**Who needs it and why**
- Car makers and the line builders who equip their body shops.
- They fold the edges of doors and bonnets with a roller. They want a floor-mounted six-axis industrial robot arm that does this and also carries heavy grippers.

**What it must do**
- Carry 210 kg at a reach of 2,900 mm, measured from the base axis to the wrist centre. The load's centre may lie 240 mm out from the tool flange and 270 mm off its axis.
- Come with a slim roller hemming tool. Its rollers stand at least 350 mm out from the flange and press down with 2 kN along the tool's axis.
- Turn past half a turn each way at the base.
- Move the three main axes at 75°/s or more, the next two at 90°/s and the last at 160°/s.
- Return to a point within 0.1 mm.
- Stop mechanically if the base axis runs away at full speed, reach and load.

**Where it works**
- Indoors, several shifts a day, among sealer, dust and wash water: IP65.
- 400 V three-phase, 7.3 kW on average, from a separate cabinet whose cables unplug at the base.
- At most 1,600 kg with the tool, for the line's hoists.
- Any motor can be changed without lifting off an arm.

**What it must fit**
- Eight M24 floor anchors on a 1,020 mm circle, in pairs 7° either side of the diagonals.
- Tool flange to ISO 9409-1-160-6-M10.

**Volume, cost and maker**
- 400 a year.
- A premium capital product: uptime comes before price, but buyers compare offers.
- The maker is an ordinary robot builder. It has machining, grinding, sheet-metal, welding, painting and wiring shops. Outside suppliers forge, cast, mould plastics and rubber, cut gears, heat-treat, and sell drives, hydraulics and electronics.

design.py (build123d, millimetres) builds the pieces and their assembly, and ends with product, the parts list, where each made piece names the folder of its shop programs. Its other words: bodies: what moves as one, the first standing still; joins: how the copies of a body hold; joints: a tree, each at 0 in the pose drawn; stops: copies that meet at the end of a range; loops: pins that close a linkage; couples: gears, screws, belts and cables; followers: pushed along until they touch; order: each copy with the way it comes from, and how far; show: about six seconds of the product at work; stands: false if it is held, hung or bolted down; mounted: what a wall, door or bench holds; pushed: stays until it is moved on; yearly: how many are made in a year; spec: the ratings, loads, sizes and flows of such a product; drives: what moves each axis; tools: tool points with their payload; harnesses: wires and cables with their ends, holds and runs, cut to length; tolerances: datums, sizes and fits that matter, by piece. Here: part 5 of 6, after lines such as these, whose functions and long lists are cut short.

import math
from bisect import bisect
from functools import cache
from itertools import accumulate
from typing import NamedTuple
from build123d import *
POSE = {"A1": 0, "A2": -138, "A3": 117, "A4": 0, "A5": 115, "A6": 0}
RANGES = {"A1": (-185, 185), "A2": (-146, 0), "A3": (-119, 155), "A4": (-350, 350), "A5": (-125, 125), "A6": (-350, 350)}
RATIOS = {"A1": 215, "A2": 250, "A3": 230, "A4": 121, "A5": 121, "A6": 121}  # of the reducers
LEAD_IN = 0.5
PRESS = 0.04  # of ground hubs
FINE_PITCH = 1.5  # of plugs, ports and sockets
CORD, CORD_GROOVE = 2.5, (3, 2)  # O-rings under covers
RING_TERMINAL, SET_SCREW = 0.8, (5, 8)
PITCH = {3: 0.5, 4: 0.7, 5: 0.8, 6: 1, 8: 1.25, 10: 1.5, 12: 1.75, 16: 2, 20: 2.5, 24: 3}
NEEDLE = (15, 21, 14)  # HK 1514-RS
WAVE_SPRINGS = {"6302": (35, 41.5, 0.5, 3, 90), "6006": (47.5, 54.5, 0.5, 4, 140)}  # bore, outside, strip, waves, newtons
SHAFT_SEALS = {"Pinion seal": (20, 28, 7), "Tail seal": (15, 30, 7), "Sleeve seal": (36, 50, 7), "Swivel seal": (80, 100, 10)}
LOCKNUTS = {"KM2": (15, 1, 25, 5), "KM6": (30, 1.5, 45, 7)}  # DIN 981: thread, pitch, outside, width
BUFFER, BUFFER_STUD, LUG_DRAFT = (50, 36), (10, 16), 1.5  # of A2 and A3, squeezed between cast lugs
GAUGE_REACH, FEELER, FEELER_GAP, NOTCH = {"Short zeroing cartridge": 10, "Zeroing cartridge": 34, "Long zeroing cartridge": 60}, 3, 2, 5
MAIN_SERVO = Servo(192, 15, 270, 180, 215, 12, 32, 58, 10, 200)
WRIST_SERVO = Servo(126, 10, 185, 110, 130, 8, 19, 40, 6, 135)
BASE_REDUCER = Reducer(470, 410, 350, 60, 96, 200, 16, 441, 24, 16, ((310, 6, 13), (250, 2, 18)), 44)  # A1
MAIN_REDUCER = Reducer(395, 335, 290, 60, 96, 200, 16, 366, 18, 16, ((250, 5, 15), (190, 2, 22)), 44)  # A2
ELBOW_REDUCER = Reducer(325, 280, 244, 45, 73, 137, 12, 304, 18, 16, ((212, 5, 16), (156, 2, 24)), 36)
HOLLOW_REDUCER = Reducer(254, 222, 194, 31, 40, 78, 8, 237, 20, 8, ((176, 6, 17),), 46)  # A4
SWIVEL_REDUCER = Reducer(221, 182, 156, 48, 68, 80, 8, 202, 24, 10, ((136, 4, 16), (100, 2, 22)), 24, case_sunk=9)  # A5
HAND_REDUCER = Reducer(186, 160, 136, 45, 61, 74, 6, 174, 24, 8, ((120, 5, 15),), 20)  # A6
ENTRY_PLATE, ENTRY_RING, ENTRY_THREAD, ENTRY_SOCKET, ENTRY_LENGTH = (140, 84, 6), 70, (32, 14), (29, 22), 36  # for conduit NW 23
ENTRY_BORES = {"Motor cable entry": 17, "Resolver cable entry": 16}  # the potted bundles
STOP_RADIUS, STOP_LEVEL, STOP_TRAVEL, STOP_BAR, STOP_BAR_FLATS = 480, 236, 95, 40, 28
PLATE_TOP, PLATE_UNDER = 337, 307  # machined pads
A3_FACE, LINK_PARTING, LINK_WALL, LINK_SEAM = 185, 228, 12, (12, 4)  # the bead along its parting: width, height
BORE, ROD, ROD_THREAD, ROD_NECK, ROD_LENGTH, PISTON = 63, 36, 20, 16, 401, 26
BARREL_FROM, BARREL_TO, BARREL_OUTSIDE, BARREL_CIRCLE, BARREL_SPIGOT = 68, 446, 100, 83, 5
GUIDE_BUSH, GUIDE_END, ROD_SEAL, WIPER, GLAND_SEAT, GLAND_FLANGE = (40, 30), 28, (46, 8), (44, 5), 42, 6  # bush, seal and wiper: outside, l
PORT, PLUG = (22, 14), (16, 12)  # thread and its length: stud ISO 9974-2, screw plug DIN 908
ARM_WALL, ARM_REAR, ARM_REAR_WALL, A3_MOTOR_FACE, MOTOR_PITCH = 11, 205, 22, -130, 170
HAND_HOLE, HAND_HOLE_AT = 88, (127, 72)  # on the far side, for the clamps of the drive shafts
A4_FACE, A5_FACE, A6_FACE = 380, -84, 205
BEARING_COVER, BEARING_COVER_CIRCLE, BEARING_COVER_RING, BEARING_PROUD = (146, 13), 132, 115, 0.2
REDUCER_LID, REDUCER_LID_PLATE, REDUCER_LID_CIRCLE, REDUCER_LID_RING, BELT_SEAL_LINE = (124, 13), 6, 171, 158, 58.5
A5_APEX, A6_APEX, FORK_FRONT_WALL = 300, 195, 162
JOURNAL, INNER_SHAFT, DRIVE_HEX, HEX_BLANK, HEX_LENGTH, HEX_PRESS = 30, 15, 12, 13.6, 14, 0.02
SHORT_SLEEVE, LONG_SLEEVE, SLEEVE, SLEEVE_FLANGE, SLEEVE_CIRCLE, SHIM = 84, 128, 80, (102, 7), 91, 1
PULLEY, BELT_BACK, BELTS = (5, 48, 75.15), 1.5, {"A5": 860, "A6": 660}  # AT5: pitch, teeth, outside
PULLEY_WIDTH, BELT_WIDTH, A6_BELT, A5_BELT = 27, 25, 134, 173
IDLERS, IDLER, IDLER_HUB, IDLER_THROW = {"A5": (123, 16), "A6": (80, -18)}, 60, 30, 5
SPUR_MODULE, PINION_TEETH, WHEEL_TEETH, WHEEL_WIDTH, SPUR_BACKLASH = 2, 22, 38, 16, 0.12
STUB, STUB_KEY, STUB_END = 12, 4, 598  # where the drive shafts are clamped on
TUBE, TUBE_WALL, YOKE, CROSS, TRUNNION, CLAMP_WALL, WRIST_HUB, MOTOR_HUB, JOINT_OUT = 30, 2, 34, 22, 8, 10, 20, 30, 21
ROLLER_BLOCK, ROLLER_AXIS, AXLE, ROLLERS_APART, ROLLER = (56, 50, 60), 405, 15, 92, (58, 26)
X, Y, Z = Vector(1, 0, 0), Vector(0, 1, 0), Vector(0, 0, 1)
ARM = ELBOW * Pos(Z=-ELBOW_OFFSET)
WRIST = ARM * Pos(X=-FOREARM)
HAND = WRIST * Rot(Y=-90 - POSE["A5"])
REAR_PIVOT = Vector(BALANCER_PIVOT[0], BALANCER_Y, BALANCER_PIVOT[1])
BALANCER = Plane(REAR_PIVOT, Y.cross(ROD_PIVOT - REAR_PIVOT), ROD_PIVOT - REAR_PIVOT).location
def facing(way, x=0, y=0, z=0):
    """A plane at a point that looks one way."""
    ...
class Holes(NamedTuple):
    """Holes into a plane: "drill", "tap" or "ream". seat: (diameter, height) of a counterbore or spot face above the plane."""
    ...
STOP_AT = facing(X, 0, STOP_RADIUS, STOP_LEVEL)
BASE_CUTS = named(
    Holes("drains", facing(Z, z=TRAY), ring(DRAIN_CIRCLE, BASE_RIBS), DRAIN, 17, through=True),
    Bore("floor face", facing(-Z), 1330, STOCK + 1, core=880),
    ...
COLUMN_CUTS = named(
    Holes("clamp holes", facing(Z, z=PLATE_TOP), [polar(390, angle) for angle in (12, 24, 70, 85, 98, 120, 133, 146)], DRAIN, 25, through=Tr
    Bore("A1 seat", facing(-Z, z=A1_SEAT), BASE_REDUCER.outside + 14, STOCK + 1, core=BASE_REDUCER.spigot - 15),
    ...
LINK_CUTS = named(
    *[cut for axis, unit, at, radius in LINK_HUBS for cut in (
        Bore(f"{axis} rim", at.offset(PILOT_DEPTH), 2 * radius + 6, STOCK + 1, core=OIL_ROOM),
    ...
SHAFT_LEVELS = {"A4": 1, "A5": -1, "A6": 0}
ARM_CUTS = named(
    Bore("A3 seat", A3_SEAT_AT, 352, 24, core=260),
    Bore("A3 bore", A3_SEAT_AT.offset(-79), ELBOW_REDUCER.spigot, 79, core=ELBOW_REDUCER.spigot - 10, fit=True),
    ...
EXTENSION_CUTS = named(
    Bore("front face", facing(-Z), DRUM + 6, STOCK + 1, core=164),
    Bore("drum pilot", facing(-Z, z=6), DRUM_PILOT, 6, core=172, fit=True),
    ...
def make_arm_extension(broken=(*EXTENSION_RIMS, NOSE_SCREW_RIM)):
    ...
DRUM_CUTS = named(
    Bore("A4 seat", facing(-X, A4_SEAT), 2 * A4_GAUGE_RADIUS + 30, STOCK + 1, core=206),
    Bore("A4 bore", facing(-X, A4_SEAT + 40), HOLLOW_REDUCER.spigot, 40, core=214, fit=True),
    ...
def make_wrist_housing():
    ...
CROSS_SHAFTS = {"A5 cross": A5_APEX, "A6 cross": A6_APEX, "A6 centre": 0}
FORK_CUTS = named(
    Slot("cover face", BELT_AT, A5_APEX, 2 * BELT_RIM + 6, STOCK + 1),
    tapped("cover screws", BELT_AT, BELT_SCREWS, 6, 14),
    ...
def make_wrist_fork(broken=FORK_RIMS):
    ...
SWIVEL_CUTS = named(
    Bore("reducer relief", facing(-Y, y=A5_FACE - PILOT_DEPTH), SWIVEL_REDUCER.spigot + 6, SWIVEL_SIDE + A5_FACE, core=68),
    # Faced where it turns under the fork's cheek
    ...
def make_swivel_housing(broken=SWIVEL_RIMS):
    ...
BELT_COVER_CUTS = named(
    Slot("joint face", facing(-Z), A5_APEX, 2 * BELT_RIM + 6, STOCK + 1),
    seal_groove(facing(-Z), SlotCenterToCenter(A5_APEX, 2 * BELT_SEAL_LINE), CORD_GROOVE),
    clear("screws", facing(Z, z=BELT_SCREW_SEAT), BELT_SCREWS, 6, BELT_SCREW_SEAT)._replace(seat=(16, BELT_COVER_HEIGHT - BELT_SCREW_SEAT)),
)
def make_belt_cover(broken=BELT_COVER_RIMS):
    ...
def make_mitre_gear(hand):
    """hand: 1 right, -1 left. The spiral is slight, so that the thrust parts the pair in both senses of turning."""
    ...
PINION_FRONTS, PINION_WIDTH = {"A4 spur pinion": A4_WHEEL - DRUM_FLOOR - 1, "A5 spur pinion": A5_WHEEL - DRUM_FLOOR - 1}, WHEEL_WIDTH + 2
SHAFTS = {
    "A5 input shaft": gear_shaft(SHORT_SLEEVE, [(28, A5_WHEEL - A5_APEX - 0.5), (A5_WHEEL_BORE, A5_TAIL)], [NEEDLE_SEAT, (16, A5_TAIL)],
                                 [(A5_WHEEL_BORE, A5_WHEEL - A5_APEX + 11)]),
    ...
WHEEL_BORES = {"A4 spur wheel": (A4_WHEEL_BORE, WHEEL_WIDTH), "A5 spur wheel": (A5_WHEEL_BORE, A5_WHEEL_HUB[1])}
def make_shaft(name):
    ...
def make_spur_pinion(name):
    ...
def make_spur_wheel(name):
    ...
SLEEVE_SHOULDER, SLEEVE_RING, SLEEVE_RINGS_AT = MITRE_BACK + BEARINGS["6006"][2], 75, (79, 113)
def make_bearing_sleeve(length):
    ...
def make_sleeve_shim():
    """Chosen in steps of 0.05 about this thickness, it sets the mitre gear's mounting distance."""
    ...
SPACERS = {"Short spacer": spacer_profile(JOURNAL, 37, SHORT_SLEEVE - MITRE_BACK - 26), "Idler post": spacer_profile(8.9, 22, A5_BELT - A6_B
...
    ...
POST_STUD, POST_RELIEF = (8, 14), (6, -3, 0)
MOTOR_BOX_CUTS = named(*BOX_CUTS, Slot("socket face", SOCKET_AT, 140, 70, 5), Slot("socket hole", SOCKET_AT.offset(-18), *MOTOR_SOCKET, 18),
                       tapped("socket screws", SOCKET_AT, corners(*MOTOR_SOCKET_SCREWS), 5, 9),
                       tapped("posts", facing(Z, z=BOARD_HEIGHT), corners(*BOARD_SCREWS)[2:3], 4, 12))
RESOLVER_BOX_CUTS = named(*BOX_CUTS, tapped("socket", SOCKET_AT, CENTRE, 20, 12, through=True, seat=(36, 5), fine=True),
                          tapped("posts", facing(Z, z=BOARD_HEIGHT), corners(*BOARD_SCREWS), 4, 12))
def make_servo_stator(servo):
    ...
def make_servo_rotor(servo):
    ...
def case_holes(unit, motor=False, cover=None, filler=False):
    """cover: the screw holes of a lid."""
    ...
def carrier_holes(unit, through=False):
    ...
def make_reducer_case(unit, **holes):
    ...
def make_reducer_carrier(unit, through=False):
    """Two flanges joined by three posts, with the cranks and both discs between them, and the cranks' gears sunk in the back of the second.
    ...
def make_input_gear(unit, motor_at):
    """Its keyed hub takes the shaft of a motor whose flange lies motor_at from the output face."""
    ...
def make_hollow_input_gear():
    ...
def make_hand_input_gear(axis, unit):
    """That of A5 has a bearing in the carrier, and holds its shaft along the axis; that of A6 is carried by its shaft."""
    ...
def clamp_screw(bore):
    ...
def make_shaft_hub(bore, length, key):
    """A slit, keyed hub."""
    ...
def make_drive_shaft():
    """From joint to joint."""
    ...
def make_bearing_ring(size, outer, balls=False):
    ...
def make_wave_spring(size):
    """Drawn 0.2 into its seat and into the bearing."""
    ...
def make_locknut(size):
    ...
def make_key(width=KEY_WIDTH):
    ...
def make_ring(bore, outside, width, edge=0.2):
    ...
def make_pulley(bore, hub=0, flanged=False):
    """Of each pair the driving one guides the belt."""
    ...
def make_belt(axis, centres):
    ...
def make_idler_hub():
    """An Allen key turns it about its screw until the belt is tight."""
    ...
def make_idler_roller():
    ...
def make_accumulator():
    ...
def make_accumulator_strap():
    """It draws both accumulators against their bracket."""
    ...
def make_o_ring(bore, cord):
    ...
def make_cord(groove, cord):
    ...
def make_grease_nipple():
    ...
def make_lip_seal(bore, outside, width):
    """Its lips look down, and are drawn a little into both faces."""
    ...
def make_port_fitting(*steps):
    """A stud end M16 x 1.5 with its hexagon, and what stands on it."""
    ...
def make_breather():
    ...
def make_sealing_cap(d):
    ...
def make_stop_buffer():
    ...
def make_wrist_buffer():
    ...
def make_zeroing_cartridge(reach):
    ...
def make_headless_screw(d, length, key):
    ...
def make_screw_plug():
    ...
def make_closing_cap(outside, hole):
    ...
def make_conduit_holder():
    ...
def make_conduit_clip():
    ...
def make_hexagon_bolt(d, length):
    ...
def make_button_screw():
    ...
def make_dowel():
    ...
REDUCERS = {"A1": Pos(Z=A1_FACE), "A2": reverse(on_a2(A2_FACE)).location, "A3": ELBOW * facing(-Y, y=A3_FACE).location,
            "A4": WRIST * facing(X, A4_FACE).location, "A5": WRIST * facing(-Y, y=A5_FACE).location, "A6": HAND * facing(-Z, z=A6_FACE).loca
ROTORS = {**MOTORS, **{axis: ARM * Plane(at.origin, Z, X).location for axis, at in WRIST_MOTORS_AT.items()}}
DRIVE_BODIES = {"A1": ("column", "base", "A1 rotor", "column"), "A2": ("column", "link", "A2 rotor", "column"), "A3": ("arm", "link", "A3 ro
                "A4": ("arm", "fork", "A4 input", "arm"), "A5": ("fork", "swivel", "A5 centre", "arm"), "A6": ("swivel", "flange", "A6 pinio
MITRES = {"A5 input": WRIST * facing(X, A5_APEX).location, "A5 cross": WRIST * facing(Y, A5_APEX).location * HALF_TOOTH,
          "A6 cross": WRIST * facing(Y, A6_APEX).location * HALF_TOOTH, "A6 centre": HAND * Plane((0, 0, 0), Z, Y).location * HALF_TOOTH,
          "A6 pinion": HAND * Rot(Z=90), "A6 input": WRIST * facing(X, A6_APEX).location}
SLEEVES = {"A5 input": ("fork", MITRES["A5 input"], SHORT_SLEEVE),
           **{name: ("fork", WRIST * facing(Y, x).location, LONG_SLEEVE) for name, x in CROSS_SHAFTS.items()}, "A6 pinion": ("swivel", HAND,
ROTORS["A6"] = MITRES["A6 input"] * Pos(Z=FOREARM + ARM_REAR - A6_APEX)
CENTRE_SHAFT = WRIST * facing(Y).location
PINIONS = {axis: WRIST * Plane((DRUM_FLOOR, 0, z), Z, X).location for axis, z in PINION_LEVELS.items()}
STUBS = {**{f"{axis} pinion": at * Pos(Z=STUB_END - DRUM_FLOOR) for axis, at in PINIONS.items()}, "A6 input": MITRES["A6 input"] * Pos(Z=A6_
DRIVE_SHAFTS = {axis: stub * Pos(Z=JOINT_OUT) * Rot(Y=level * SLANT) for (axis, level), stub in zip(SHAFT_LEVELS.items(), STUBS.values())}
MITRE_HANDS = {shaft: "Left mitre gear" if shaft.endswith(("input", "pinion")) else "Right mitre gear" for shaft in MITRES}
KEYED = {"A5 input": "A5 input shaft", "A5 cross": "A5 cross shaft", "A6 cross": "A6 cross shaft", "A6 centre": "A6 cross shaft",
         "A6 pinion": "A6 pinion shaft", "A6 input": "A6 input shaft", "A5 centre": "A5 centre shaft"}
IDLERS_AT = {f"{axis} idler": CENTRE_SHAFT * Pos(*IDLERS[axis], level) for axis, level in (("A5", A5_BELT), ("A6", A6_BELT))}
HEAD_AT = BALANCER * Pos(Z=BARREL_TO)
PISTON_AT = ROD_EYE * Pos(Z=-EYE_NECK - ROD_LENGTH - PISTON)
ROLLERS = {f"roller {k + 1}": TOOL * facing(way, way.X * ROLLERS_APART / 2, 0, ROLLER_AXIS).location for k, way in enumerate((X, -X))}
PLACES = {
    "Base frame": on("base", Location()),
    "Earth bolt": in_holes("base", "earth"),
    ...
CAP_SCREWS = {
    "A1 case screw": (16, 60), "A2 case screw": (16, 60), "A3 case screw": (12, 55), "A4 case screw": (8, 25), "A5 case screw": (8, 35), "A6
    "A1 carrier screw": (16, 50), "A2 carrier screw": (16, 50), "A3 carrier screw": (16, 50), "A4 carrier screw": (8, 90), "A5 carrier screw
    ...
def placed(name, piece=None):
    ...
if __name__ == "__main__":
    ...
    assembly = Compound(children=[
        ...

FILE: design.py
        *placed("Arm cap", make_closing_cap(100, HAND_HOLE)),  # Arm cap
        *placed("Oil lid", make_oil_lid()),  # Oil lid
        *placed("Oil lid seal", make_o_ring(OIL_LID_RING, CORD)),  # Oil lid seal
        *placed("Oil lid screw"),  # Oil lid screw
        *placed("Shaft seal", make_lip_seal(*SHAFT_SEAL)),  # Shaft seal
        *placed("Arm bolt", make_hexagon_bolt(8, 12)),  # Arm bolt
        *placed("Arm extension", make_arm_extension()),  # Arm extension
        *placed("Extension screw"),  # Extension screw
        *placed("Wrist housing", make_wrist_housing()),  # Wrist housing
        *placed("Wrist housing screw"),  # Wrist housing screw
        *placed("Drum cap", make_drum_cap()),  # Drum cap
        *placed("Drum cap screw"),  # Drum cap screw
        *placed("Wrist fork", make_wrist_fork()),  # Wrist fork
        *placed("Wrist buffer", make_wrist_buffer()),  # Wrist buffer
        *placed("Belt cover", make_belt_cover()),  # Belt cover
        *placed("Belt cover seal", make_cord(BELT_COVER_CUTS["seal groove"], CORD)),  # Belt cover seal
        *placed("Belt cover screw"),  # Belt cover screw
        *placed("Reducer lid", make_reducer_lid()),  # Reducer lid
        *placed("Reducer lid seal", make_o_ring(REDUCER_LID_RING, CORD)),  # Reducer lid seal
        *placed("Reducer lid screw"),  # Reducer lid screw
        *placed("Round cover", make_round_cover()),  # Round cover
        *placed("Round cover screw", make_button_screw()),  # Round cover screw
        *placed("Swivel housing", make_swivel_housing()),  # Swivel housing
        *placed("Bearing cover", make_bearing_cover()),  # Bearing cover
        *placed("Bearing cover seal", make_o_ring(BEARING_COVER_RING, CORD)),  # Bearing cover seal
        *placed("Bearing cover screw"),  # Bearing cover screw
        *placed("Swivel seal", make_lip_seal(*SHAFT_SEALS["Swivel seal"])),  # Swivel seal
        *placed("Tool flange", make_tool_flange()),  # Tool flange
        *placed("Conduit holder", make_conduit_holder()),  # Conduit holder
        *placed("Holder screw"),  # Holder screw
        *placed("Earth screw"),  # Earth screw
        *placed("Conduit clip", make_conduit_clip()),  # Conduit clip
        *placed("Clip screw"),  # Clip screw
        *placed("Stop buffer", make_stop_buffer()),  # Stop buffer
        *placed("Gauge plate", make_gauge_plate()),  # Gauge plate
        *placed("Gauge plate bolt", make_hexagon_bolt(8, 12)),  # Gauge plate bolt
        *placed("Zeroing cartridge", make_zeroing_cartridge(GAUGE_REACH["Zeroing cartridge"])),  # Zeroing cartridge
        *placed("Long zeroing cartridge", make_zeroing_cartridge(GAUGE_REACH["Long zeroing cartridge"])),  # Long zeroing cartridge
        *placed("Short zeroing cartridge", make_zeroing_cartridge(GAUGE_REACH["Short zeroing cartridge"])),  # Short zeroing cartridge
        *placed("Oil plug", make_screw_plug()),  # Oil plug
        *placed("Taper plug", make_headless_screw(PLUG[0], 10, 8)),  # Taper plug
        *placed("A1 reducer case", make_reducer_case(BASE_REDUCER, motor=True, filler=True)),  # A1 reducer case
        *placed("A2 reducer case", make_reducer_case(MAIN_REDUCER, motor=True)),  # A2 reducer case
        *placed("A3 reducer case", make_reducer_case(ELBOW_REDUCER, cover=OIL_LID_CUTS["screws"])),  # A3 reducer case
        *placed("A4 reducer case", make_reducer_case(HOLLOW_REDUCER)),  # A4 reducer case
        *placed("A5 reducer case", make_reducer_case(SWIVEL_REDUCER, cover=REDUCER_LID_CUTS["screws"])),  # A5 reducer case
        *placed("A6 reducer case", make_reducer_case(HAND_REDUCER)),  # A6 reducer case
        *placed("A1 reducer carrier", make_reducer_carrier(BASE_REDUCER)),  # A1 reducer carrier
        *placed("A2 reducer carrier", make_reducer_carrier(MAIN_REDUCER)),  # A2 reducer carrier
        *placed("A3 reducer carrier", make_reducer_carrier(ELBOW_REDUCER)),  # A3 reducer carrier
        *placed("A4 reducer carrier", make_reducer_carrier(HOLLOW_REDUCER, through=True)),  # A4 reducer carrier
        *placed("A5 reducer carrier", make_reducer_carrier(SWIVEL_REDUCER, through=True)),  # A5 reducer carrier
        *placed("A6 reducer carrier", make_reducer_carrier(HAND_REDUCER)),  # A6 reducer carrier
        *placed("A1 input gear", make_input_gear(BASE_REDUCER, BASE_REDUCER.length)),  # A1 input gear
        *placed("A2 input gear", make_input_gear(MAIN_REDUCER, MAIN_REDUCER.length)),  # A2 input gear
        *placed("A3 input gear", make_input_gear(ELBOW_REDUCER, A3_FACE - A3_MOTOR_FACE)),  # A3 input gear
        *placed("A4 input gear", make_hollow_input_gear()),  # A4 input gear
        *placed("A5 input gear", make_hand_input_gear("A5", SWIVEL_REDUCER)),  # A5 input gear
        *placed("A6 input gear", make_hand_input_gear("A6", HAND_REDUCER)),  # A6 input gear
        *placed("A1 motor", make_servo_stator(MAIN_SERVO)),  # A1 motor
        *placed("A2 motor", make_servo_stator(MAIN_SERVO)),  # A2 motor
        *placed("A3 motor", make_servo_stator(MAIN_SERVO)),  # A3 motor
        *placed("A4 motor", make_servo_stator(WRIST_SERVO)),  # A4 motor
        *placed("A5 motor", make_servo_stator(WRIST_SERVO)),  # A5 motor
        *placed("A6 motor", make_servo_stator(WRIST_SERVO)),  # A6 motor
        *placed("A1 rotor", make_servo_rotor(MAIN_SERVO)),  # A1 rotor
        *placed("A2 rotor", make_servo_rotor(MAIN_SERVO)),  # A2 rotor
        *placed("A3 rotor", make_servo_rotor(MAIN_SERVO)),  # A3 rotor
        *placed("A4 rotor", make_servo_rotor(WRIST_SERVO)),  # A4 rotor
        *placed("A5 rotor", make_servo_rotor(WRIST_SERVO)),  # A5 rotor
        *placed("A6 rotor", make_servo_rotor(WRIST_SERVO)),  # A6 rotor
        *placed("A1 motor screw"),  # A1 motor screw
        *placed("A2 motor screw"),  # A2 motor screw
        *placed("A3 motor screw"),  # A3 motor screw
        *placed("A4 motor screw"),  # A4 motor screw
        *placed("A5 motor screw"),  # A5 motor screw
        *placed("A6 motor screw"),  # A6 motor screw
        *placed("A1 case screw"),  # A1 case screw
        *placed("A2 case screw"),  # A2 case screw
        *placed("A3 case screw"),  # A3 case screw
        *placed("A4 case screw"),  # A4 case screw
        *placed("A6 case screw"),  # A6 case screw
        *placed("A5 case screw"),  # A5 case screw
        *placed("A1 carrier screw"),  # A1 carrier screw
        *placed("A2 carrier screw"),  # A2 carrier screw
        *placed("A3 carrier screw"),  # A3 carrier screw
        *placed("A4 carrier screw"),  # A4 carrier screw
        *placed("A5 carrier screw"),  # A5 carrier screw
        *placed("A6 carrier screw"),  # A6 carrier screw
        *placed("Left mitre gear", make_mitre_gear(-1)),  # Left mitre gear
        *placed("Right mitre gear", make_mitre_gear(1)),  # Right mitre gear
        *placed("Sleeve shim", make_sleeve_shim()),  # Sleeve shim
        *placed("Tail shim", make_ring(STUB + 0.1, INNER_SHAFT, SHIM, 0.1)),  # Tail shim
        *placed("Tail spacer", make_spacer("Tail spacer")),  # Tail spacer
        *placed("Short bearing sleeve", make_bearing_sleeve(SHORT_SLEEVE)),  # Short bearing sleeve
        *placed("Long bearing sleeve", make_bearing_sleeve(LONG_SLEEVE)),  # Long bearing sleeve
        *placed("Sleeve seal", make_lip_seal(*SHAFT_SEALS["Sleeve seal"])),  # Sleeve seal
        *placed("Sleeve ring", make_o_ring(SLEEVE_RING, CORD)),  # Sleeve ring
        *placed("Sleeve spring", make_wave_spring("6006")),  # Sleeve spring
        *placed("Sleeve screw"),  # Sleeve screw
        *placed("Sleeve bearing outer", make_bearing_ring("6006", outer=True, balls=True)),  # Sleeve bearing outer
        *placed("Sleeve bearing inner", make_bearing_ring("6006", outer=False, balls=True)),  # Sleeve bearing inner
        *placed("Short spacer", make_spacer("Short spacer")),  # Short spacer
        *placed("Long spacer", make_spacer("Long spacer")),  # Long spacer
        *placed("A5 input shaft", make_shaft("A5 input shaft")),  # A5 input shaft
        *placed("A5 cross shaft", make_shaft("A5 cross shaft")),  # A5 cross shaft
        *placed("A6 cross shaft", make_shaft("A6 cross shaft")),  # A6 cross shaft
        *placed("A6 pinion shaft", make_shaft("A6 pinion shaft")),  # A6 pinion shaft
        *placed("A6 input shaft", make_shaft("A6 input shaft")),  # A6 input shaft
        *placed("A5 centre shaft", make_shaft("A5 centre shaft")),  # A5 centre shaft
        *placed("Key", make_key()),  # Key
        *placed("Stub key", make_key(STUB_KEY)),  # Stub key
        *placed("Shaft locknut", make_locknut("KM6")),  # Shaft locknut
        *placed("Small locknut", make_locknut("KM2")),  # Small locknut
        *placed("Centre shaft screw"),  # Centre shaft screw
        *placed("Shaft cap", make_sealing_cap(NEEDLE[1])),  # Shaft cap
        *placed("Carrier cap", make_sealing_cap(HAND_REDUCER.sun + 0.06)),  # Carrier cap
        *placed("Needle bush", make_ring(NEEDLE[0] + 0.04, *NEEDLE[1:], 0.3)),  # Needle bush
        *placed("A6 driving pulley", make_pulley(JOURNAL, A6_BELT - LONG_SLEEVE, flanged=True)),  # A6 driving pulley
        *placed("A6 driven pulley", make_pulley(JOURNAL, A6_BELT - LONG_SLEEVE)),  # A6 driven pulley
        *placed("A5 driving pulley", make_pulley(JOURNAL, A5_BELT - LONG_SLEEVE, flanged=True)),  # A5 driving pulley
        *placed("A5 driven pulley", make_pulley(INNER_SHAFT)),  # A5 driven pulley
        *placed("A5 belt", make_belt("A5", A5_APEX)),  # A5 belt
        *placed("A6 belt", make_belt("A6", A6_APEX)),  # A6 belt
        *placed("Idler post", make_spacer("Idler post")),  # Idler post
        *placed("Idler hub", make_idler_hub()),  # Idler hub
        *placed("Idler roller", make_idler_roller()),  # Idler roller
        *placed("A5 idler screw"),  # A5 idler screw
        *placed("A6 idler screw"),  # A6 idler screw
        *placed("Nose bearing outer", make_bearing_ring("6901", outer=True)),  # Nose bearing outer
        *placed("Nose bearing inner", make_bearing_ring("6901", outer=False)),  # Nose bearing inner
        *placed("Swivel bearing outer", make_bearing_ring("61916", outer=True, balls=True)),  # Swivel bearing outer
        *placed("Swivel bearing inner", make_bearing_ring("61916", outer=False, balls=True)),  # Swivel bearing inner
        *placed("A5 tail bearing outer", make_bearing_ring("61908", outer=True, balls=True)),  # A5 tail bearing outer
        *placed("A5 tail bearing inner", make_bearing_ring("61908", outer=False, balls=True)),  # A5 tail bearing inner
        *placed("A6 tail bearing outer", make_bearing_ring("6001", outer=True)),  # A6 tail bearing outer
        *placed("A6 tail bearing inner", make_bearing_ring("6001", outer=False)),  # A6 tail bearing inner
        *placed("Pinion bearing outer", make_bearing_ring("6302", outer=True, balls=True)),  # Pinion bearing outer
        *placed("Pinion bearing inner", make_bearing_ring("6302", outer=False, balls=True)),  # Pinion bearing inner
        *placed("Small bearing outer", make_bearing_ring("6002", outer=True, balls=True)),  # Small bearing outer
        *placed("Small bearing inner", make_bearing_ring("6002", outer=False, balls=True)),  # Small bearing inner
        *placed("A4 spur wheel", make_spur_wheel("A4 spur wheel")),  # A4 spur wheel
        *placed("A4 spur pinion", make_spur_pinion("A4 spur pinion")),  # A4 spur pinion
        *placed("A5 spur wheel", make_spur_wheel("A5 spur wheel")),  # A5 spur wheel
        *placed("A5 spur pinion", make_spur_pinion("A5 spur pinion")),  # A5 spur pinion
        *placed("Pinion spacer", make_spacer("Pinion spacer")),  # Pinion spacer
        *placed("Pinion seal", make_lip_seal(*SHAFT_SEALS["Pinion seal"])),  # Pinion seal
        *placed("Pinion spring", make_wave_spring("6302")),  # Pinion spring
        *placed("Tail seal", make_lip_seal(*SHAFT_SEALS["Tail seal"])),  # Tail seal
        *placed("Wrist hub", make_shaft_hub(STUB, WRIST_HUB, STUB_KEY)),  # Wrist hub
        *placed("Motor hub", make_shaft_hub(WRIST_SERVO.shaft, MOTOR_HUB, WRIST_SERVO.key)),  # Motor hub
        *placed("Hub screw"),  # Hub screw
        *placed("Drive shaft", make_drive_shaft()),  # Drive shaft
        *placed("Set screw", make_headless_screw(*SET_SCREW, 2.5)),  # Set screw
        *placed("Balancer barrel", make_balancer_barrel()),  # Balancer barrel
        *placed("Rear eye", make_rear_eye()),  # Rear eye
        *placed("Rear eye screw"),  # Rear eye screw
        *placed("Accumulator bracket", make_accumulator_bracket()),  # Accumulator bracket
        *placed("Balancer head", make_balancer_head()),  # Balancer head
        *placed("Head screw"),  # Head screw
        *placed("Head seal", make_o_ring(63, 3)),  # Head seal
        *placed("Rod seal", make_lip_seal(ROD, *ROD_SEAL)),  # Rod seal
        *placed("Guide bush", make_ring(ROD, GUIDE_BUSH[0] + PRESS, GUIDE_BUSH[1], LEAD_IN)),  # Guide bush
        *placed("Gland", make_gland()),  # Gland
        *placed("Wiper", make_lip_seal(ROD, *WIPER)),  # Wiper
        *placed("Fill coupling", make_port_fitting((14, 18), (20, 38))),  # Fill coupling
        *placed("Pressure gauge", make_port_fitting((14, 16), (63, 46))),  # Pressure gauge
        *placed("Burst disc", make_port_fitting((14, 13))),  # Burst disc
        *placed("Breather", make_breather()),  # Breather
        *placed("Accumulator", make_accumulator()),  # Accumulator
        *placed("Accumulator strap", make_accumulator_strap()),  # Accumulator strap
        *placed("Piston rod", make_piston_rod()),  # Piston rod
        *placed("Piston", make_piston()),  # Piston
        *placed("Piston seal", make_lip_seal(PISTON_GROOVES[0][0], BORE, PISTON_SEAL)),  # Piston seal
        *placed("Guide ring", make_ring(PISTON_GROOVES[1][0], BORE - 0.06, 7.8)),  # Guide ring
        *placed("Neck seal", make_o_ring(NECK_RING, CORD)),  # Neck seal
        *placed("Rod eye", make_rod_eye()),  # Rod eye
        *placed("Pivot bush", make_pivot_bush()),  # Pivot bush
        *placed("Pivot pin", make_pivot_pin()),  # Pivot pin
        *placed("Pivot screw"),  # Pivot screw
        *placed("Grease nipple", make_grease_nipple()),  # Grease nipple
        *placed("Tool dowel", make_dowel()),  # Tool dowel
        *placed("Tool plate", make_tool_plate()),  # Tool plate
        *placed("Tool screw"),  # Tool screw
        *placed("Tool shank", make_tool_shank()),  # Tool shank
        *placed("Roller block", make_roller_block()),  # Roller block
        *placed("Roller axle", make_roller_axle()),  # Roller axle
        *placed("Axle spacer", make_spacer("Axle spacer")),  # Axle spacer
        *placed("Roller spacer", make_spacer("Roller spacer")),  # Roller spacer
        *placed("Hemming roller", make_hemming_roller()),  # Hemming roller
    ])


# ================================================================ Parts list
ORANGE, BLACK, STEEL, DARK = "#ee7420 paint", "#1b1b1e paint", "steel", "blackened steel"
# The light-alloy castings of arm and wrist are heat-treated to T6.
IRON, LIGHT_ALLOY, WROUGHT, GEAR_STEEL, SHAFT_STEEL = "ductile iron", "aluminium A356", "aluminium 6061-T6", "case-hardening steel 16MnCr5", "alloy steel 42CrMo4"
C45, S235, S355, SHEET = "steel C45", "mild steel S235", "structural steel S355", "steel DC01"


def made(material, finish, *names, cuts={}, threads=()):
    threads = [*threads, *(thread for cut in cuts.values() if isinstance(cut, Holes) for thread in cut.threads())]
    return {name: {"folder": name.lower().replace(" ", "_"), "material": material, "finish": finish, "threads": threads} for name in names}


def bought(text, grams, finish=STEEL, material="steel", **more):
    return {"bought": text, "grams": grams, "finish": finish, "material": material, **more}


def thread(d, start, end, male=True, pitch=0):
    return {"male": male, "d": d, "pitch": pitch or PITCH[d], "from": [0, 0, start], "to": [0, 0, end]}


def shaft_threads(shaft):
    return [thread(LOCKNUTS[shaft.thread[0]][0], *shaft.thread[1:], pitch=LOCKNUTS[shaft.thread[0]][1])] if shaft.thread else []


def drive_pieces(axis, unit, rated, kilograms, through=False, tilting="", **holes):
    reducer = f"cycloidal reducer {unit.outside} mm, ratio {RATIOS[axis]}, {rated} N m, with main bearings{tilting}, lip seals and O-rings"
    main = axis in ("A1", "A2", "A3")
    # A motor's torque is what it holds at standstill, its power what it gives at full speed.
    motor = ("AC servo motor 400 V 6.6 kW 32 N m 3600 rpm with 24 V brake 70 N m, resolver and shaft seal" if main
             else "AC servo motor 400 V 2.8 kW 8 N m 4000 rpm with 24 V brake 18 N m and resolver")
    return {f"{axis} reducer case": bought(reducer, (380 if "motor" in holes else 310) * kilograms, ORANGE,
                                           threads=[t for cut in case_holes(unit, **holes).values() for t in cut.threads()]),
            f"{axis} reducer carrier": bought(reducer, 610 * kilograms, threads=carrier_holes(unit, through).threads()),
            f"{axis} input gear": bought(reducer, {"A3": 2900, "A4": 540, "A5": 230, "A6": 130}.get(axis, 850)),
            f"{axis} motor": bought(motor, 21000 if main else 7600, BLACK),
            f"{axis} rotor": bought(motor, 7000 if main else 2200)}


def cap_screw(name, d, length):
    """The rings of M12 and M16 hold by their preload; lids, board and earth terminals stay dry."""
    dry = d > 10 and name.endswith(("case screw", "carrier screw", "motor screw")) or name in ("Lid screw", "Board screw", "Earth screw", "Box earth screw")
    return {"bought": f"ISO4762 M{d}x{length}" + " thread lock" * (not dry)}


JOINTED_SHAFT = "telescopic universal-joint shaft, 40 N m, 5000 rpm, free of play, with sealed needle-bearing crosses, 15 of slide each way and clamp hubs"
PULLEY_ALLOY = ("aluminium", "aluminium 7075-T6")
CASE_HARDENED = (*PINION_FRONTS, "A5 centre shaft", "A6 input shaft")
PIECES = {
    **made(IRON, ORANGE, "Base frame", cuts=BASE_CUTS),
    **made(IRON, ORANGE, "Rotating column", cuts=COLUMN_CUTS),
    **made(IRON, ORANGE, "Link arm", cuts=LINK_CUTS),
    **made(LIGHT_ALLOY, ORANGE, "Arm housing", cuts=ARM_CUTS),
    **made(LIGHT_ALLOY, ORANGE, "Arm extension", cuts=EXTENSION_CUTS),
    **made(LIGHT_ALLOY, ORANGE, "Wrist housing", cuts=DRUM_CUTS),
    **made(LIGHT_ALLOY, ORANGE, "Wrist fork", cuts=FORK_CUTS),
    **made(LIGHT_ALLOY, ORANGE, "Swivel housing", cuts=SWIVEL_CUTS),
    **made(LIGHT_ALLOY, ORANGE, "Belt cover"),
    **made(LIGHT_ALLOY, BLACK, "Motor connector box", cuts=MOTOR_BOX_CUTS),
    **made(LIGHT_ALLOY, BLACK, "Resolver box", cuts=RESOLVER_BOX_CUTS),
    **made(WROUGHT, "#2c323c paint", "Round cover", "Tail cap"),
    **made(WROUGHT, BLACK, "Drum cap"),
    **made(WROUGHT, ORANGE, "Reducer lid", cuts=REDUCER_LID_CUTS),
    **made(WROUGHT, "aluminium", "Oil lid", "Bearing cover"),
    **made(SHEET, BLACK, "Cable guard", "Box lid"),
    **made(S355, BLACK, "Accumulator bracket", "Slot cover", "Entry plate"),
    **made(S235, BLACK, "Crush tube"),
    **made(S355, "#858b8e paint", "Tail plate"),
    **made("stainless steel 304", "stainless steel", "Gauge plate", "Sleeve shim"),
    **made("aluminium 5052-H32", "aluminium", "Type plate", "Arm plate"),
    **made("FR4", "green plastic", "Resolver board"),
    **made(GEAR_STEEL, STEEL, *WHEEL_BORES),
    **{name: made(GEAR_STEEL if name in CASE_HARDENED else SHAFT_STEEL, STEEL, name, cuts=shaft.cuts, threads=shaft_threads(shaft))[name]
       for name, shaft in SHAFTS.items()},
    **made(C45, STEEL, "Short bearing sleeve", "Long bearing sleeve", *SPACERS),
    **made(SHAFT_STEEL, DARK, "Stop bar"),
    **made(SHAFT_STEEL, ORANGE, "Striker"),
    **made(C45, DARK, "Notch post", threads=[thread(POST_STUD[0], -POST_STUD[1], POST_RELIEF[1])]),
    **made(SHAFT_STEEL, STEEL, "Pivot pin", cuts=PIN_CUTS),
    **made(C45, DARK, "Gland", "Trailing stop", "Stop washer"),
    **made(SHAFT_STEEL, DARK, "Tool flange", cuts=FLANGE_CUTS),
    **made(S355, BLACK, "Balancer barrel", cuts=BARREL_CUTS),
    **made(IRON, BLACK, "Rear eye", cuts=REAR_EYE_CUTS),
    **made(IRON, BLACK, "Balancer head", cuts=HEAD_CUTS),
    **made(C45, BLACK, "Rod eye", cuts=ROD_EYE_CUTS),
    **made(SHAFT_STEEL, "chrome", "Piston rod", threads=[thread(ROD_THREAD, -ROD_STUD, -ROD_RELIEF), thread(ROD_THREAD, ROD_LENGTH + ROD_RELIEF, ROD_LENGTH + ROD_STUD)]),
    **made(IRON, "cast iron", "Piston", threads=[thread(ROD_THREAD, 0, PISTON, male=False)]),  # screwed on with thread lock
    **made("phosphor bronze", "bronze", "Pivot bush"),
    **made(S355, DARK, "Tool plate", "Tool shank", "Roller block"),

    **made(SHAFT_STEEL, DARK, "Roller axle", threads=[thread(AXLE, side * (AXLE_NUT - 1), side * (AXLE_NUT + 7), pitch=1) for side in (-1, 1)]),
    **made("tool steel O1", DARK, "Hemming roller"),
    **drive_pieces("A1", BASE_REDUCER, 7000, 140, tilting=" for a tilting moment of 29 kN m", motor=True, filler=True),
    **drive_pieces("A2", MAIN_REDUCER, 7000, 105, motor=True),
    **drive_pieces("A3", ELBOW_REDUCER, 4900, 55, cover=OIL_LID_CUTS["screws"]),
    **drive_pieces("A4", HOLLOW_REDUCER, 1400, 19, through=True),
    **drive_pieces("A5", SWIVEL_REDUCER, 1225, 15, through=True, cover=REDUCER_LID_CUTS["screws"]),
    **drive_pieces("A6", HAND_REDUCER, 780, 10),
    **{name: cap_screw(name, *size) for name, size in CAP_SCREWS.items()},  # class 12.9
    "Round cover screw": {"bought": "ISO7380 M5x12 thread lock", "finish": "zinc steel"},
    "Set screw": {"bought": "ISO4026 M5x8 thread lock"},
    "Earth bolt": {"bought": "ISO4017 M8x12", "finish": "zinc steel"},
    "Flank bolt": {"bought": "ISO4017 M16x20", "finish": "zinc steel"},
    "Flank plug": {"bought": "ISO4026 M16x16 thread lock", "finish": ORANGE},
    "Flank screw": {"bought": "ISO4017 M8x12", "finish": ORANGE},
    **{name: {"bought": "ISO4017 M8x12", "finish": "zinc steel"} for name in ("Arm bolt", "Gauge plate bolt")},
    "Tool dowel": {"bought": "ISO2338 10x20"},
    "Head seal": {"bought": "ORING 63x3", "material": "rubber NBR"},
    "Oil lid seal": bought("O-ring 250 x 2.5", 5, "black rubber", "rubber NBR"),
    "Neck seal": {"bought": "ORING 25x2.5", "material": "rubber NBR"},
    **{name: {"bought": f"ORING {bore}x{CORD}", "material": "rubber NBR"}
       for name, bore in (("Reducer lid seal", REDUCER_LID_RING), ("Bearing cover seal", BEARING_COVER_RING), ("Sleeve ring", SLEEVE_RING), ("Entry seal", ENTRY_RING))},
    **{name: bought("radial shaft seal {} x {} x {}, DIN 3760 form A".format(*size), round(size[1] * size[2] / 25), "black rubber", "rubber FKM")
       for name, size in SHAFT_SEALS.items()},
    **{name: bought("wave spring {} x {} x {}, {} waves, {} N at a height of 2, free height 3.6".format(*WAVE_SPRINGS[size]), grams, material="spring steel", flexible=True)
       for name, size, grams in (("Pinion spring", "6302", 1.5), ("Sleeve spring", "6006", 2.2))},
    "Belt cover seal": bought("O-ring 305 x 2.5", 6, "black rubber", "rubber NBR"),
    "Lid seal": bought("endless cord of EPDM foam, 3 x 608", 2, "black rubber", "foam"),
    "Bonded seal": bought("bonded sealing washer M6", 0.5, "zinc steel"),
    **{f"Nose bearing {ring}": {"bought": "BEARING 6901"} for ring in ("inner", "outer")},
    "Pinion bearing outer": bought("ball bearing 6302-2RS 15 x 42 x 13", 57),
    "Pinion bearing inner": bought("ball bearing 6302-2RS 15 x 42 x 13", 25),
    "Small bearing outer": bought("ball bearing 6002-2RS 15 x 32 x 9", 21),
    "Small bearing inner": bought("ball bearing 6002-2RS 15 x 32 x 9", 9),
    "A6 tail bearing outer": bought("ball bearing 6001-2RS 12 x 28 x 8", 16),
    "A6 tail bearing inner": bought("ball bearing 6001-2RS 12 x 28 x 8", 6),
    "Sleeve bearing outer": bought("ball bearing 6006-2RS 30 x 55 x 13", 85),
    "Sleeve bearing inner": bought("ball bearing 6006-2RS 30 x 55 x 13", 35),
    "Swivel bearing outer": bought("ball bearing 61916-2RS 80 x 110 x 16", 260),
    "Swivel bearing inner": bought("ball bearing 61916-2RS 80 x 110 x 16", 130),
    "A5 tail bearing outer": bought("ball bearing 61908-2RS 40 x 62 x 12", 80),
    "A5 tail bearing inner": bought("ball bearing 61908-2RS 40 x 62 x 12", 40),
    "Needle bush": bought("sealed needle roller bearing HK1514-RS", 13),
    **{f"{hand} mitre gear": bought(f"spiral mitre gear m4, 18 teeth, {hand.lower()} hand, case-hardened, flanks ground to DIN 3965 class 6, bore 30 with keyway", 240)
       for hand in ("Left", "Right")},
    "Tail shim": bought("shim ring 12 x 15 x 1, chosen in steps of 0.05", 0.5),
    "Shaft cap": bought("sealing cap DIN 443 for a 21 bore", 4, "zinc steel"),
    "Carrier cap": bought("sealing cap DIN 443 for a 20 bore", 4, "zinc steel"),
    "Drive shaft": bought(JOINTED_SHAFT, 1350),
    "Wrist hub": bought(JOINTED_SHAFT, 190, threads=clamp_screw(STUB)["thread"].threads()),
    "Motor hub": bought(JOINTED_SHAFT, 310, threads=clamp_screw(WRIST_SERVO.shaft)["thread"].threads()),
    "Shaft locknut": bought("self-locking locknut KM6 M30x1.5", 42, threads=[thread(JOURNAL, 0, 7, False, 1.5)]),
    "Small locknut": bought("self-locking locknut KM2 M15x1", 10, threads=[thread(INNER_SHAFT, 0, 5, False, 1)]),
    "Key": bought("parallel key DIN 6885 A 5 x 5 x 14", 2.5),
    "Stub key": bought("parallel key DIN 6885 A 4 x 4 x 14", 1.6),
    "A6 driving pulley": bought("toothed pulley AT5, 48 teeth, bore 30, hub 6, with flanges", 280, *PULLEY_ALLOY),
    "A6 driven pulley": bought("toothed pulley AT5, 48 teeth, bore 30, hub 6", 275, *PULLEY_ALLOY),
    "A5 driving pulley": bought("toothed pulley AT5, 48 teeth, bore 30, hub 45, with flanges", 320, *PULLEY_ALLOY),
    "A5 driven pulley": bought("toothed pulley AT5, 48 teeth, bore 15", 865),
    **{f"{axis} belt": bought(f"high-power toothed belt 25 AT5/{length} with steel cords", length / 10, "black rubber", "TPU") for axis, length in BELTS.items()},
    "Idler hub": bought("eccentric tension roller 60 x 27 on a sealed ball bearing", 170),
    "Idler roller": bought("eccentric tension roller 60 x 27 on a sealed ball bearing", 330),
    "Accumulator": bought("hydraulic bladder accumulator 4 l, 330 bar, nitrogen, stud M22x1.5 with soft seal", 8800, BLACK,
                          threads=[thread(PORT[0], 0, -PORT[1], pitch=FINE_PITCH)]),
    "Accumulator strap": bought("worm-drive band clip 20 x 0.8, 670 round", 110, "stainless steel", "stainless steel 304"),
    "Grease nipple": bought("grease nipple DIN 71412 A M6", 3, "zinc steel", threads=[thread(6, 0, -5.5)]),
    "Rod seal": bought("U-ring rod seal 36 x 46 x 8, fabric-backed, 250 bar", 5, "black rubber", "rubber NBR"),
    "Piston seal": bought("U-ring piston seal 63 x 53 x 7, fabric-backed, 250 bar", 7, "black rubber", "rubber NBR"),
    "Guide ring": bought("guide strip of bronze-filled PTFE, 7.8 x 1.55, cut on the slant for a 63 bore", 7, "brown plastic", "PTFE", flexible=True),
    "Guide bush": bought("wrapped plain bush 36 x 40 x 30, PTFE-lined bronze", 58, "bronze", "phosphor bronze"),
    "Wiper": bought("rod wiper 36 x 44 x 5, press-in", 4, "black rubber", "rubber NBR"),
    "Shaft seal": bought("radial shaft seal DIN 3760 A 50 x 68 x 8", 24, "black rubber", "rubber FKM"),
    **{name: bought(text + ", stud M16x1.5 with soft seal", grams, "zinc steel", threads=[thread(PLUG[0], 0, -PLUG[1], pitch=FINE_PITCH)]) for name, text, grams in (
        ("Fill coupling", "self-sealing fill and bleed coupling with cap, 630 bar", 75), ("Pressure gauge", "pressure gauge 63, 0 to 250 bar, glycerine-filled", 210),
        ("Burst disc", "burst disc plug 210 bar", 40))},
    "Breather": bought("breather plug M5 of sintered bronze, precoated with thread lock", 0.7, "bronze", "sintered bronze", threads=[thread(5, 0, -6)]),
    "Taper plug": bought("taper plug DIN 906 M16x1.5 with thread sealant", 13, threads=[thread(PLUG[0], 0, -10, pitch=FINE_PITCH)]),
    "Stop ring": bought("buffer ring 39.5 x 68 x 16 of polyurethane, 92 Shore A", 46, "black rubber", "TPU"),
    "Oil plug": bought("screw plug DIN 908 M16x1.5 with sealing ring", 24, threads=[thread(PLUG[0], 0, -PLUG[1], pitch=FINE_PITCH)]),
    "Stop buffer": bought("stop buffer 50 x 36, polyurethane on a steel plate with an M10 stud", 130, "black rubber",
                          threads=[thread(BUFFER_STUD[0], 0, -BUFFER_STUD[1])]),
    "Wrist buffer": bought("stop buffer 20 x 4, polyurethane on an M6 stud", 7, "black rubber", threads=[thread(6, 0, -8)]),
    **{name: bought(f"mastering gauge cartridge M8 with cap, sprung feeler, reach {reach}", 11 + reach / 5, threads=[thread(8, 0, -7)])
       for name, reach in GAUGE_REACH.items()},
    "Link cap": bought("ribbed closing cap for a 44 hole", 12, "black rubber", "rubber NBR"),
    "Arm cap": bought("ribbed closing cap for an 88 hole", 38, "black rubber", "rubber NBR"),
    "Conduit holder": bought("split conduit clamp NW 29", 50, "black plastic", "PA6"),
    "Conduit clip": bought("hinged, rubber-lined pipe clip 23 on an M8 stand-off", 70, "zinc steel", threads=[thread(8, 0, 20, male=False)]),
    **{name: bought(f"barrier gland M32x1.5 for conduit NW 23, IP68, with sealing ring, potted round a bundle of {bundle}", 150, "nickel", "brass",
                    threads=[thread(ENTRY_THREAD[0], 0, -ENTRY_THREAD[1], pitch=FINE_PITCH)]) for name, bundle in ENTRY_BORES.items()},
    "Entry nut": bought("locknut M32x1.5 for a cable gland", 13, "nickel", "brass", threads=[thread(ENTRY_THREAD[0], 0, 5, False, FINE_PITCH)]),
    "Motor socket": bought("heavy-duty bulkhead socket X30, six modules of 6 poles, 690 V 25 A, with gasket", 420, "grey paint", "aluminium"),
    "Data socket": bought("M23 bulkhead socket X31, 12 poles, with O-ring", 60, "nickel", "brass", threads=[thread(20, 0, -12, pitch=FINE_PITCH)]),
}
for name in ("Extension screw", "A3 case screw", "A4 case screw", "A2 carrier screw", "A3 carrier screw"):  # painted with the castings
    PIECES[name]["finish"] = "#c85c16 paint"
for name in ("Drum cap screw", "Tail screw", "A2 motor screw", "A3 motor screw"):  # zinc flake
    PIECES[name]["finish"] = "zinc steel"


def copies(name, *numbers):
    return [f"{name}-{k}" for k in numbers or range(1, len(PLACES[name]) + 1)]


COPIES = {copy: place for name in PLACES for copy, place in zip(copies(name), PLACES[name])}
BODIES = {}
for copy, (link, _) in COPIES.items():
    BODIES.setdefault(link, []).append(copy)


def of(link, name):
    return [copy for copy in copies(name) if COPIES[copy][0] == link]


def ahead(place):
    return place.z_axis.direction


# ================================================================ Joints
def hinge(name, link, place, moves=None, **more):
    return {"name": name, "type": "hinge", "on": link, "moves": moves or name, "at": place.position, "axis": ahead(place), **more}


def couple(follows, drive, ratio, *between, **more):
    return {"follows": follows, "drive": drive, "ratio": ratio, "between": between, **more}


def mitre_pair(follows, drive):
    return couple(follows, drive, -1, *of(follows, MITRE_HANDS[follows]), *of(drive, MITRE_HANDS[drive]))


ACROSS = facing(-Y).location
LINKS = ["base", "column", "link", "arm", "fork", "swivel", "flange"]
AXES = {"A1": REDUCERS["A1"], "A2": REDUCERS["A2"], "A3": REDUCERS["A3"], "A4": REDUCERS["A4"], "A5": WRIST * ACROSS, "A6": HAND * Pos(Z=A6_FACE)}
PISTON_NOW = (PISTON_AT.position - REAR_PIVOT).length
STROKE = [BARREL_FROM + BARREL_SPIGOT - PISTON_NOW, BARREL_TO - BARREL_SPIGOT - PISTON - PISTON_NOW]
JOINTS = [
    *[hinge(axis, LINKS[k], at, LINKS[k + 1], range=[end - POSE[axis] for end in RANGES[axis]]) for k, (axis, at) in enumerate(AXES.items())],
    *[hinge(f"{axis} rotor", DRIVE_BODIES[axis][3], ROTORS[axis]) for axis in ("A1", "A2", "A3", "A4", "A5")],
    *[hinge(f"{axis} drive shaft", "arm", DRIVE_SHAFTS[axis]) for axis in PINIONS],
    *[hinge(f"{axis} pinion", "arm", at) for axis, at in PINIONS.items()],
    hinge("A4 input", "arm", REDUCERS["A4"]),
    hinge("A5 centre", "fork", CENTRE_SHAFT),
    *[hinge(shaft, "swivel" if shaft in ("A6 centre", "A6 pinion") else "fork", at) for shaft, at in MITRES.items()],
    # The A6 rotor runs in its motor on the arm. It lies on A4's axis and has to follow A4, so it and its shaft are hinged on the fork
    hinge("A6 drive shaft", "fork", DRIVE_SHAFTS["A6"]),
    hinge("A6 rotor", "fork", ROTORS["A6"]),
    *[hinge(idler, "fork", at) for idler, at in IDLERS_AT.items()],
    *[hinge(roller, "flange", at) for roller, at in ROLLERS.items()],
    {"name": "trailing stop", "type": "slide", "on": "base", "moves": "trailing stop", "at": STOP_AT.origin, "axis": X, "range": [-STOP_TRAVEL, STOP_TRAVEL]},
    hinge("balancer swing", "column", BALANCER * ACROSS, "cylinder"),
    {"name": "balancer stroke", "type": "slide", "on": "cylinder", "moves": "rod", "at": HEAD_AT.position, "axis": ahead(BALANCER), "range": STROKE},
]
# Each couple follows one joint. The A5 motor also has to follow A4, and the A6 motor A5; the controller adds those turns
COUPLES = [
    *[couple(links[2], axis, sense * RATIOS[axis], f"{axis} input gear-1", f"{axis} reducer carrier-1", unit=True)
      for (axis, links), sense in zip(DRIVE_BODIES.items(), (-1, 1, -1, 1, -1, 1))],
    couple("A5 cross", "A5 centre", 1, "A5 driving pulley-1", "A5 driven pulley-1", belt="A5 belt-1"),
    mitre_pair("A5 input", "A5 cross"),
    mitre_pair("A6 centre", "A6 pinion"),
    couple("A6 cross", "A6 centre", 1, "A6 driving pulley-1", "A6 driven pulley-1", belt="A6 belt-1"),
    *[couple(f"{axis} idler", f"{axis} centre", -PULLEY[2] / IDLER, f"Idler roller-{k}", f"{axis} driven pulley-1", belt=f"{axis} belt-1", crossed=True)
      for k, axis in enumerate(IDLERS, 1)],
    mitre_pair("A6 input", "A6 cross"),
    *[couple(f"{axis} pinion", f"{axis} input", -WHEEL_TEETH / PINION_TEETH, f"{axis} spur pinion-1", f"{axis} spur wheel-1") for axis in PINIONS],
    *[link for k, (axis, shaft) in enumerate(zip(SHAFT_LEVELS, STUBS), 1) for link in (
        couple(f"{axis} drive shaft", shaft, 1, f"Drive shaft-{k}", f"Wrist hub-{k}"),
        couple(f"{axis} rotor", f"{axis} drive shaft", 1, f"Motor hub-{k}", f"Drive shaft-{k}"))],
]
# Rated and peak torque at the joint, N m, and speed, degrees a second
RATINGS = {"A1": (5500, 13000, 86), "A2": (6500, 16000, 84), "A3": (4900, 12000, 84), "A4": (1300, 2800, 100), "A5": (1200, 2500, 110), "A6": (700, 1600, 184)}
DRIVES = [{"joint": axis, "by": [f"{axis} motor-1", f"{axis} rotor-1"], "rated": rated, "peak": peak, "speed": speed, "brake": True,
           **({"with": "A4"} if axis in ("A5", "A6") else {})} for axis, (rated, peak, speed) in RATINGS.items()]
SLEEVE_COPIES = ["Short bearing sleeve-1", *copies("Long bearing sleeve"), "Short bearing sleeve-2"]
PRESSED = [
    *zip(copies("Sleeve bearing outer")[::2], SLEEVE_COPIES), *zip(copies("Sleeve seal"), copies("Long bearing sleeve")),
    *zip(copies("Small bearing outer"), copies("Hemming roller", 1, 1, 2, 2)),
    *[(copy, "Wrist housing-1") for copy in (*copies("Pinion bearing outer", 1, 3), *copies("Pinion seal"), "Tail seal-1")], ("Swivel seal-1", "Bearing cover-1"),
    ("A5 tail bearing outer-1", "Wrist housing-1"), ("A6 tail bearing outer-1", "Wrist housing-1"), ("A5 tail bearing inner-1", "A5 spur wheel-1"),
    ("Swivel bearing outer-1", "Swivel housing-1"), ("Nose bearing inner-1", "A6 input shaft-1"),
    *zip(copies("Needle bush"), ("A5 input shaft-1", "A6 cross shaft-2", "A6 cross shaft-2")),
    ("A4 spur wheel-1", "A4 input gear-1"),
    *zip(copies("Pivot bush"), ["Rear eye-1"] * 2 + ["Rod eye-1"] * 2),
    *[(copy, "Link arm-1") for copy in copies("Link cap")],
    *[(copy, "Stop bar-1") for copy in copies("Stop ring")], ("Striker-1", "Rotating column-1"),
    ("Arm cap-1", "Arm housing-1"), ("Arm cap-2", "Arm extension-1"), ("Tool dowel-1", "Tool flange-1"),
    ("Guide bush-1", "Balancer head-1"), ("Wiper-1", "Gland-1"), ("Shaft seal-1", "Oil lid-1"),
    ("A5 input gear-1", "A5 centre shaft-1"), ("A6 input gear-1", "A6 pinion shaft-1"), ("Shaft cap-1", "A6 cross shaft-1"), ("Carrier cap-1", "A6 reducer carrier-1"),
]
WELDED = [("Tool shank-1", "Tool plate-1"), ("Tool shank-1", "Roller block-1")]
CLAMPED = [*zip(copies("Wrist hub"), ("A4 spur pinion-1", "A5 spur pinion-1", "A6 input shaft-1")), *zip(copies("Motor hub"), (f"{axis} rotor-1" for axis in SHAFT_LEVELS)),
           *[("Accumulator strap-1", copy) for copy in copies("Accumulator")]]


# ================================================================ Order of assembly
def put(what, way=1, travel=150):
    """Steps that bring all copies of a piece, or those listed, from a direction, or along their own axes (1 or -1)."""
    steps = {}
    for copy in (copies(what) if what in PLACES else [what]) if isinstance(what, str) else what:
        direction = way if isinstance(way, Vector) else ahead(COPIES[copy][1]) * way
        steps.setdefault(tuple(round(v, 6) + 0 for v in direction), []).append(copy)
    return [{"put": names, "from": direction, "travel": travel} for direction, names in steps.items()]


def sideways(name, lift, middle):
    """Screws of a ring that come in from the side, above their holes."""
    outward = [(place.position - middle.position).project_to_plane(Plane((0, 0, 0), z_dir=ahead(place))).normalized() for _, place in PLACES[name]]
    return [{"put": [copy], "path": [ahead(COPIES[copy][1]) * lift, way * 100]} for copy, way in zip(copies(name), outward)]


def each(*names, travel=150):
    return [step for name in names for step in put(name, travel=travel)]


def group(name, first, *steps):
    return [{"group": name, "steps": [{"put": [first]}, *sum(steps, [])]}]


def bearing(name, number, way, travel=250):
    return put([f"{name} bearing outer-{number}", f"{name} bearing inner-{number}"], way, travel)


def reducer(axis, way=-1):
    return put([f"{axis} reducer case-1", f"{axis} reducer carrier-1", f"{axis} input gear-1"], way, 300)


def motor(axis):
    return put([f"{axis} motor-1", f"{axis} rotor-1"], 1, 700) + put(f"{axis} motor screw", 1, 700)


def holder(number):
    return each(f"Conduit holder-{number}", copies("Holder screw", 2 * number - 1, 2 * number))


def gauge(*numbers):
    return each(copies("Gauge plate", *numbers), copies("Gauge plate bolt", *numbers))


def sealed_sleeve(k):
    return group(f"sleeve {k}", f"Long bearing sleeve-{k}", put(f"Sleeve seal-{k}", -1), put(f"Sleeve ring-{2 * k}", -1), put(f"Sleeve ring-{2 * k - 1}", -1))


def cartridge(shaft, *pulley):
    """A shaft with its mitre gear, two bearings and their sleeve, built on the bench."""
    k, keys = list(SLEEVES).index(shaft), of(shaft, "Key")
    housing = put(f"@sleeve {k}", ahead(MITRES[shaft]), 250) if shaft in CROSS_SHAFTS else put(SLEEVE_COPIES[k], 1, 250)
    return group(shaft, *of(shaft, KEYED[shaft]), *[put([bush], way) for bush, way in zip(of(shaft, "Needle bush"), (-1, 1))],
                 each(keys[0], of(shaft, MITRE_HANDS[shaft]), travel=250), bearing("Sleeve", 2 * k + 1, 1),
                 housing, each(of(shaft, "Short spacer") + of(shaft, "Long spacer"), f"Sleeve spring-{k + 1}", travel=250), bearing("Sleeve", 2 * k + 2, 1),
                 each(*keys[1:] * len(pulley), *pulley, of(shaft, "Shaft locknut"), of(shaft, "Shaft cap"), travel=250), put(f"Sleeve shim-{k + 1}", -1))


def fit_cartridge(shaft):
    first = 4 * list(SLEEVES).index(shaft) + 1
    return put("@" + shaft, ahead(MITRES[shaft]), 300) + put(copies("Sleeve screw", *range(first, first + 4)), 1, 200)


def belt(axis, number):
    """The slack belt is looped over both pulleys; then the idler goes in against its back, and is turned until it is tight."""
    return [{"put": [f"{axis} belt-1"], "in_place": "threaded"}, *put([f"Idler hub-{number}", f"Idler roller-{number}"]), *put(f"{axis} idler screw")]


def wrist_drive(k, axis):
    """The shaft is clamped to its motor on the bench; a hand in the extension leads its front hub onto the stub, and tightens it."""
    shaft = [{"put": [f"Drive shaft-{k}", f"Wrist hub-{k}", f"Motor hub-{k}"]}, *put(f"Hub screw-{k}"),
             *put([f"{axis} motor-1", f"{axis} rotor-1"]), *put(f"Hub screw-{k + 3}")]
    return [{"group": f"{axis} motor", "steps": shaft}, {"put": [f"@{axis} motor"], "path": [REARWARD * 120, ahead(DRIVE_SHAFTS[axis]) * 1000]},
            *put(f"{axis} motor screw", 1, 250)]


REARWARD = ARM.x_axis.direction
# Filling with oil and grease, charging the counterbalancer and zeroing the axes come last and are not listed
# The base stands on an open stand, so that the carrier screws of A1 are driven from below.
ORDER = sum([
    [{"put": ["Base frame-1"]}], holder(1), each("Earth bolt", "Notch post", of("base", "Taper plug")),
    each("Motor connector box", "Resolver box", "Bonded seal", "Box screw", "Motor socket", "Socket screw", "Box earth screw", "Data socket",
         "Resolver board", "Board screw", "Lid seal", travel=250), put("Entry seal", 1, 60),
    [{"group": "A1 drive", "steps": [{"put": ["A1 reducer case-1", "A1 reducer carrier-1", "A1 input gear-1"]}, *motor("A1"), *put(of("column", "Oil plug"))]}],
    group("carousel", "Rotating column-1", put("Conduit clip-1"),
          [{"put": [copy], "path": [Z * 10, Z * (PLATE_TOP + 13) - COPIES[copy][1].position, Z * -200]} for copy in copies("Conduit clip", 2, 3)],
          put("Clip screw"), put("@A1 drive", -Z, 420), put("A1 case screw"), holder(2)),
    put("@carousel", Z, 300), put("A1 carrier screw", 1, 200),
    reducer("A2"), put("A2 case screw"), motor("A2"), holder(3), each("Earth screw-1", of("column", "Stop buffer"), of("column", "Zeroing cartridge"), travel=60),
    each("Type plate", "Flank bolt", "Flank plug", "Flank screw", "Tail plate", "Tail cap", "Tail screw"),
    group("link arm", "Link arm-1", each("Link cap", "Earth screw-2", *[of("link", name) for name in ("Oil plug", "Stop buffer", "Zeroing cartridge")]),
          gauge(1, 2), holder(4), holder(5)),
    put("@link arm", Y, 400), put("A2 carrier screw", 1, 350),
    group("oil lid", "Oil lid-1", each("Oil lid seal", "Shaft seal")),
    [{"group": "A3 gear", "steps": [{"put": ["A3 reducer case-1", "A3 reducer carrier-1", "A3 input gear-1"]}, *put("@oil lid", -Y, 200), *put("Oil lid screw")]}],
    group("arm", "Arm housing-1", put("@A3 gear", Y, 300), each("A3 case screw", "Arm cap-1", "Arm bolt", "Arm plate"), holder(6), holder(7), motor("A3")),
    put("@arm", -Y, 300), put("A3 carrier screw", 1, 250),
    *map(sealed_sleeve, (1, 2, 3)),
    cartridge("A5 input"), cartridge("A5 cross", "A5 driving pulley"), cartridge("A6 cross", "A6 driving pulley"), cartridge("A6 centre", "A6 driven pulley"),
    cartridge("A6 pinion"),
    group("A6 input", "A6 input shaft-1", each(of("A6 input", "Key"), of("A6 input", "Left mitre gear"), of("A6 input", "Shaft locknut"), travel=350),
          bearing("Nose", 1, -1)),
    group("bearing cover", "Bearing cover-1", put("Swivel seal", -1), put("Bearing cover seal", -1)),
    group("swivel", "Swivel housing-1", bearing("Swivel", 1, 1), put("@bearing cover", Y), put("Bearing cover screw"), fit_cartridge("A6 pinion"), reducer("A6"),
          each("A6 case screw", "Centre shaft screw-2", "Carrier cap", "Tool flange", "A6 carrier screw", "Tool dowel", of("swivel", "Taper plug"))),
    # Both spur wheels are pressed on the bench: that of A4 on a tube through the carrier's bore, that of A5 on its own face.
    [{"group": "A4 gear", "steps": [{"put": ["A4 input gear-1", "A4 reducer carrier-1", "A4 reducer case-1"]}, *put("A4 spur wheel")]}],
    group("A5 wheel", "A5 spur wheel-1", bearing("A5 tail", 1, 1)),
    group("input stage", "Wrist housing-1", bearing("A6 tail", 1, -1), put("Tail seal", -1), put("Pinion seal", -1),
          bearing("Pinion", 1, -1), bearing("Pinion", 3, -1), put("@A5 wheel", -REARWARD), put("A4 spur pinion", -1), put("A5 spur pinion", -1),
          each("Pinion spacer", "Pinion spring"), bearing("Pinion", 2, 1), bearing("Pinion", 4, 1),
          each(copies("Small locknut", 4, 5), copies("Stub key", 1, 2), of("arm", "Taper plug"), travel=70),
          each("Arm extension", "Wrist housing screw", "Drum cap", "Drum cap screw")),
    group("reducer lid", "Reducer lid-1", put("Reducer lid seal")), group("belt cover", "Belt cover-1", put("Belt cover seal")),
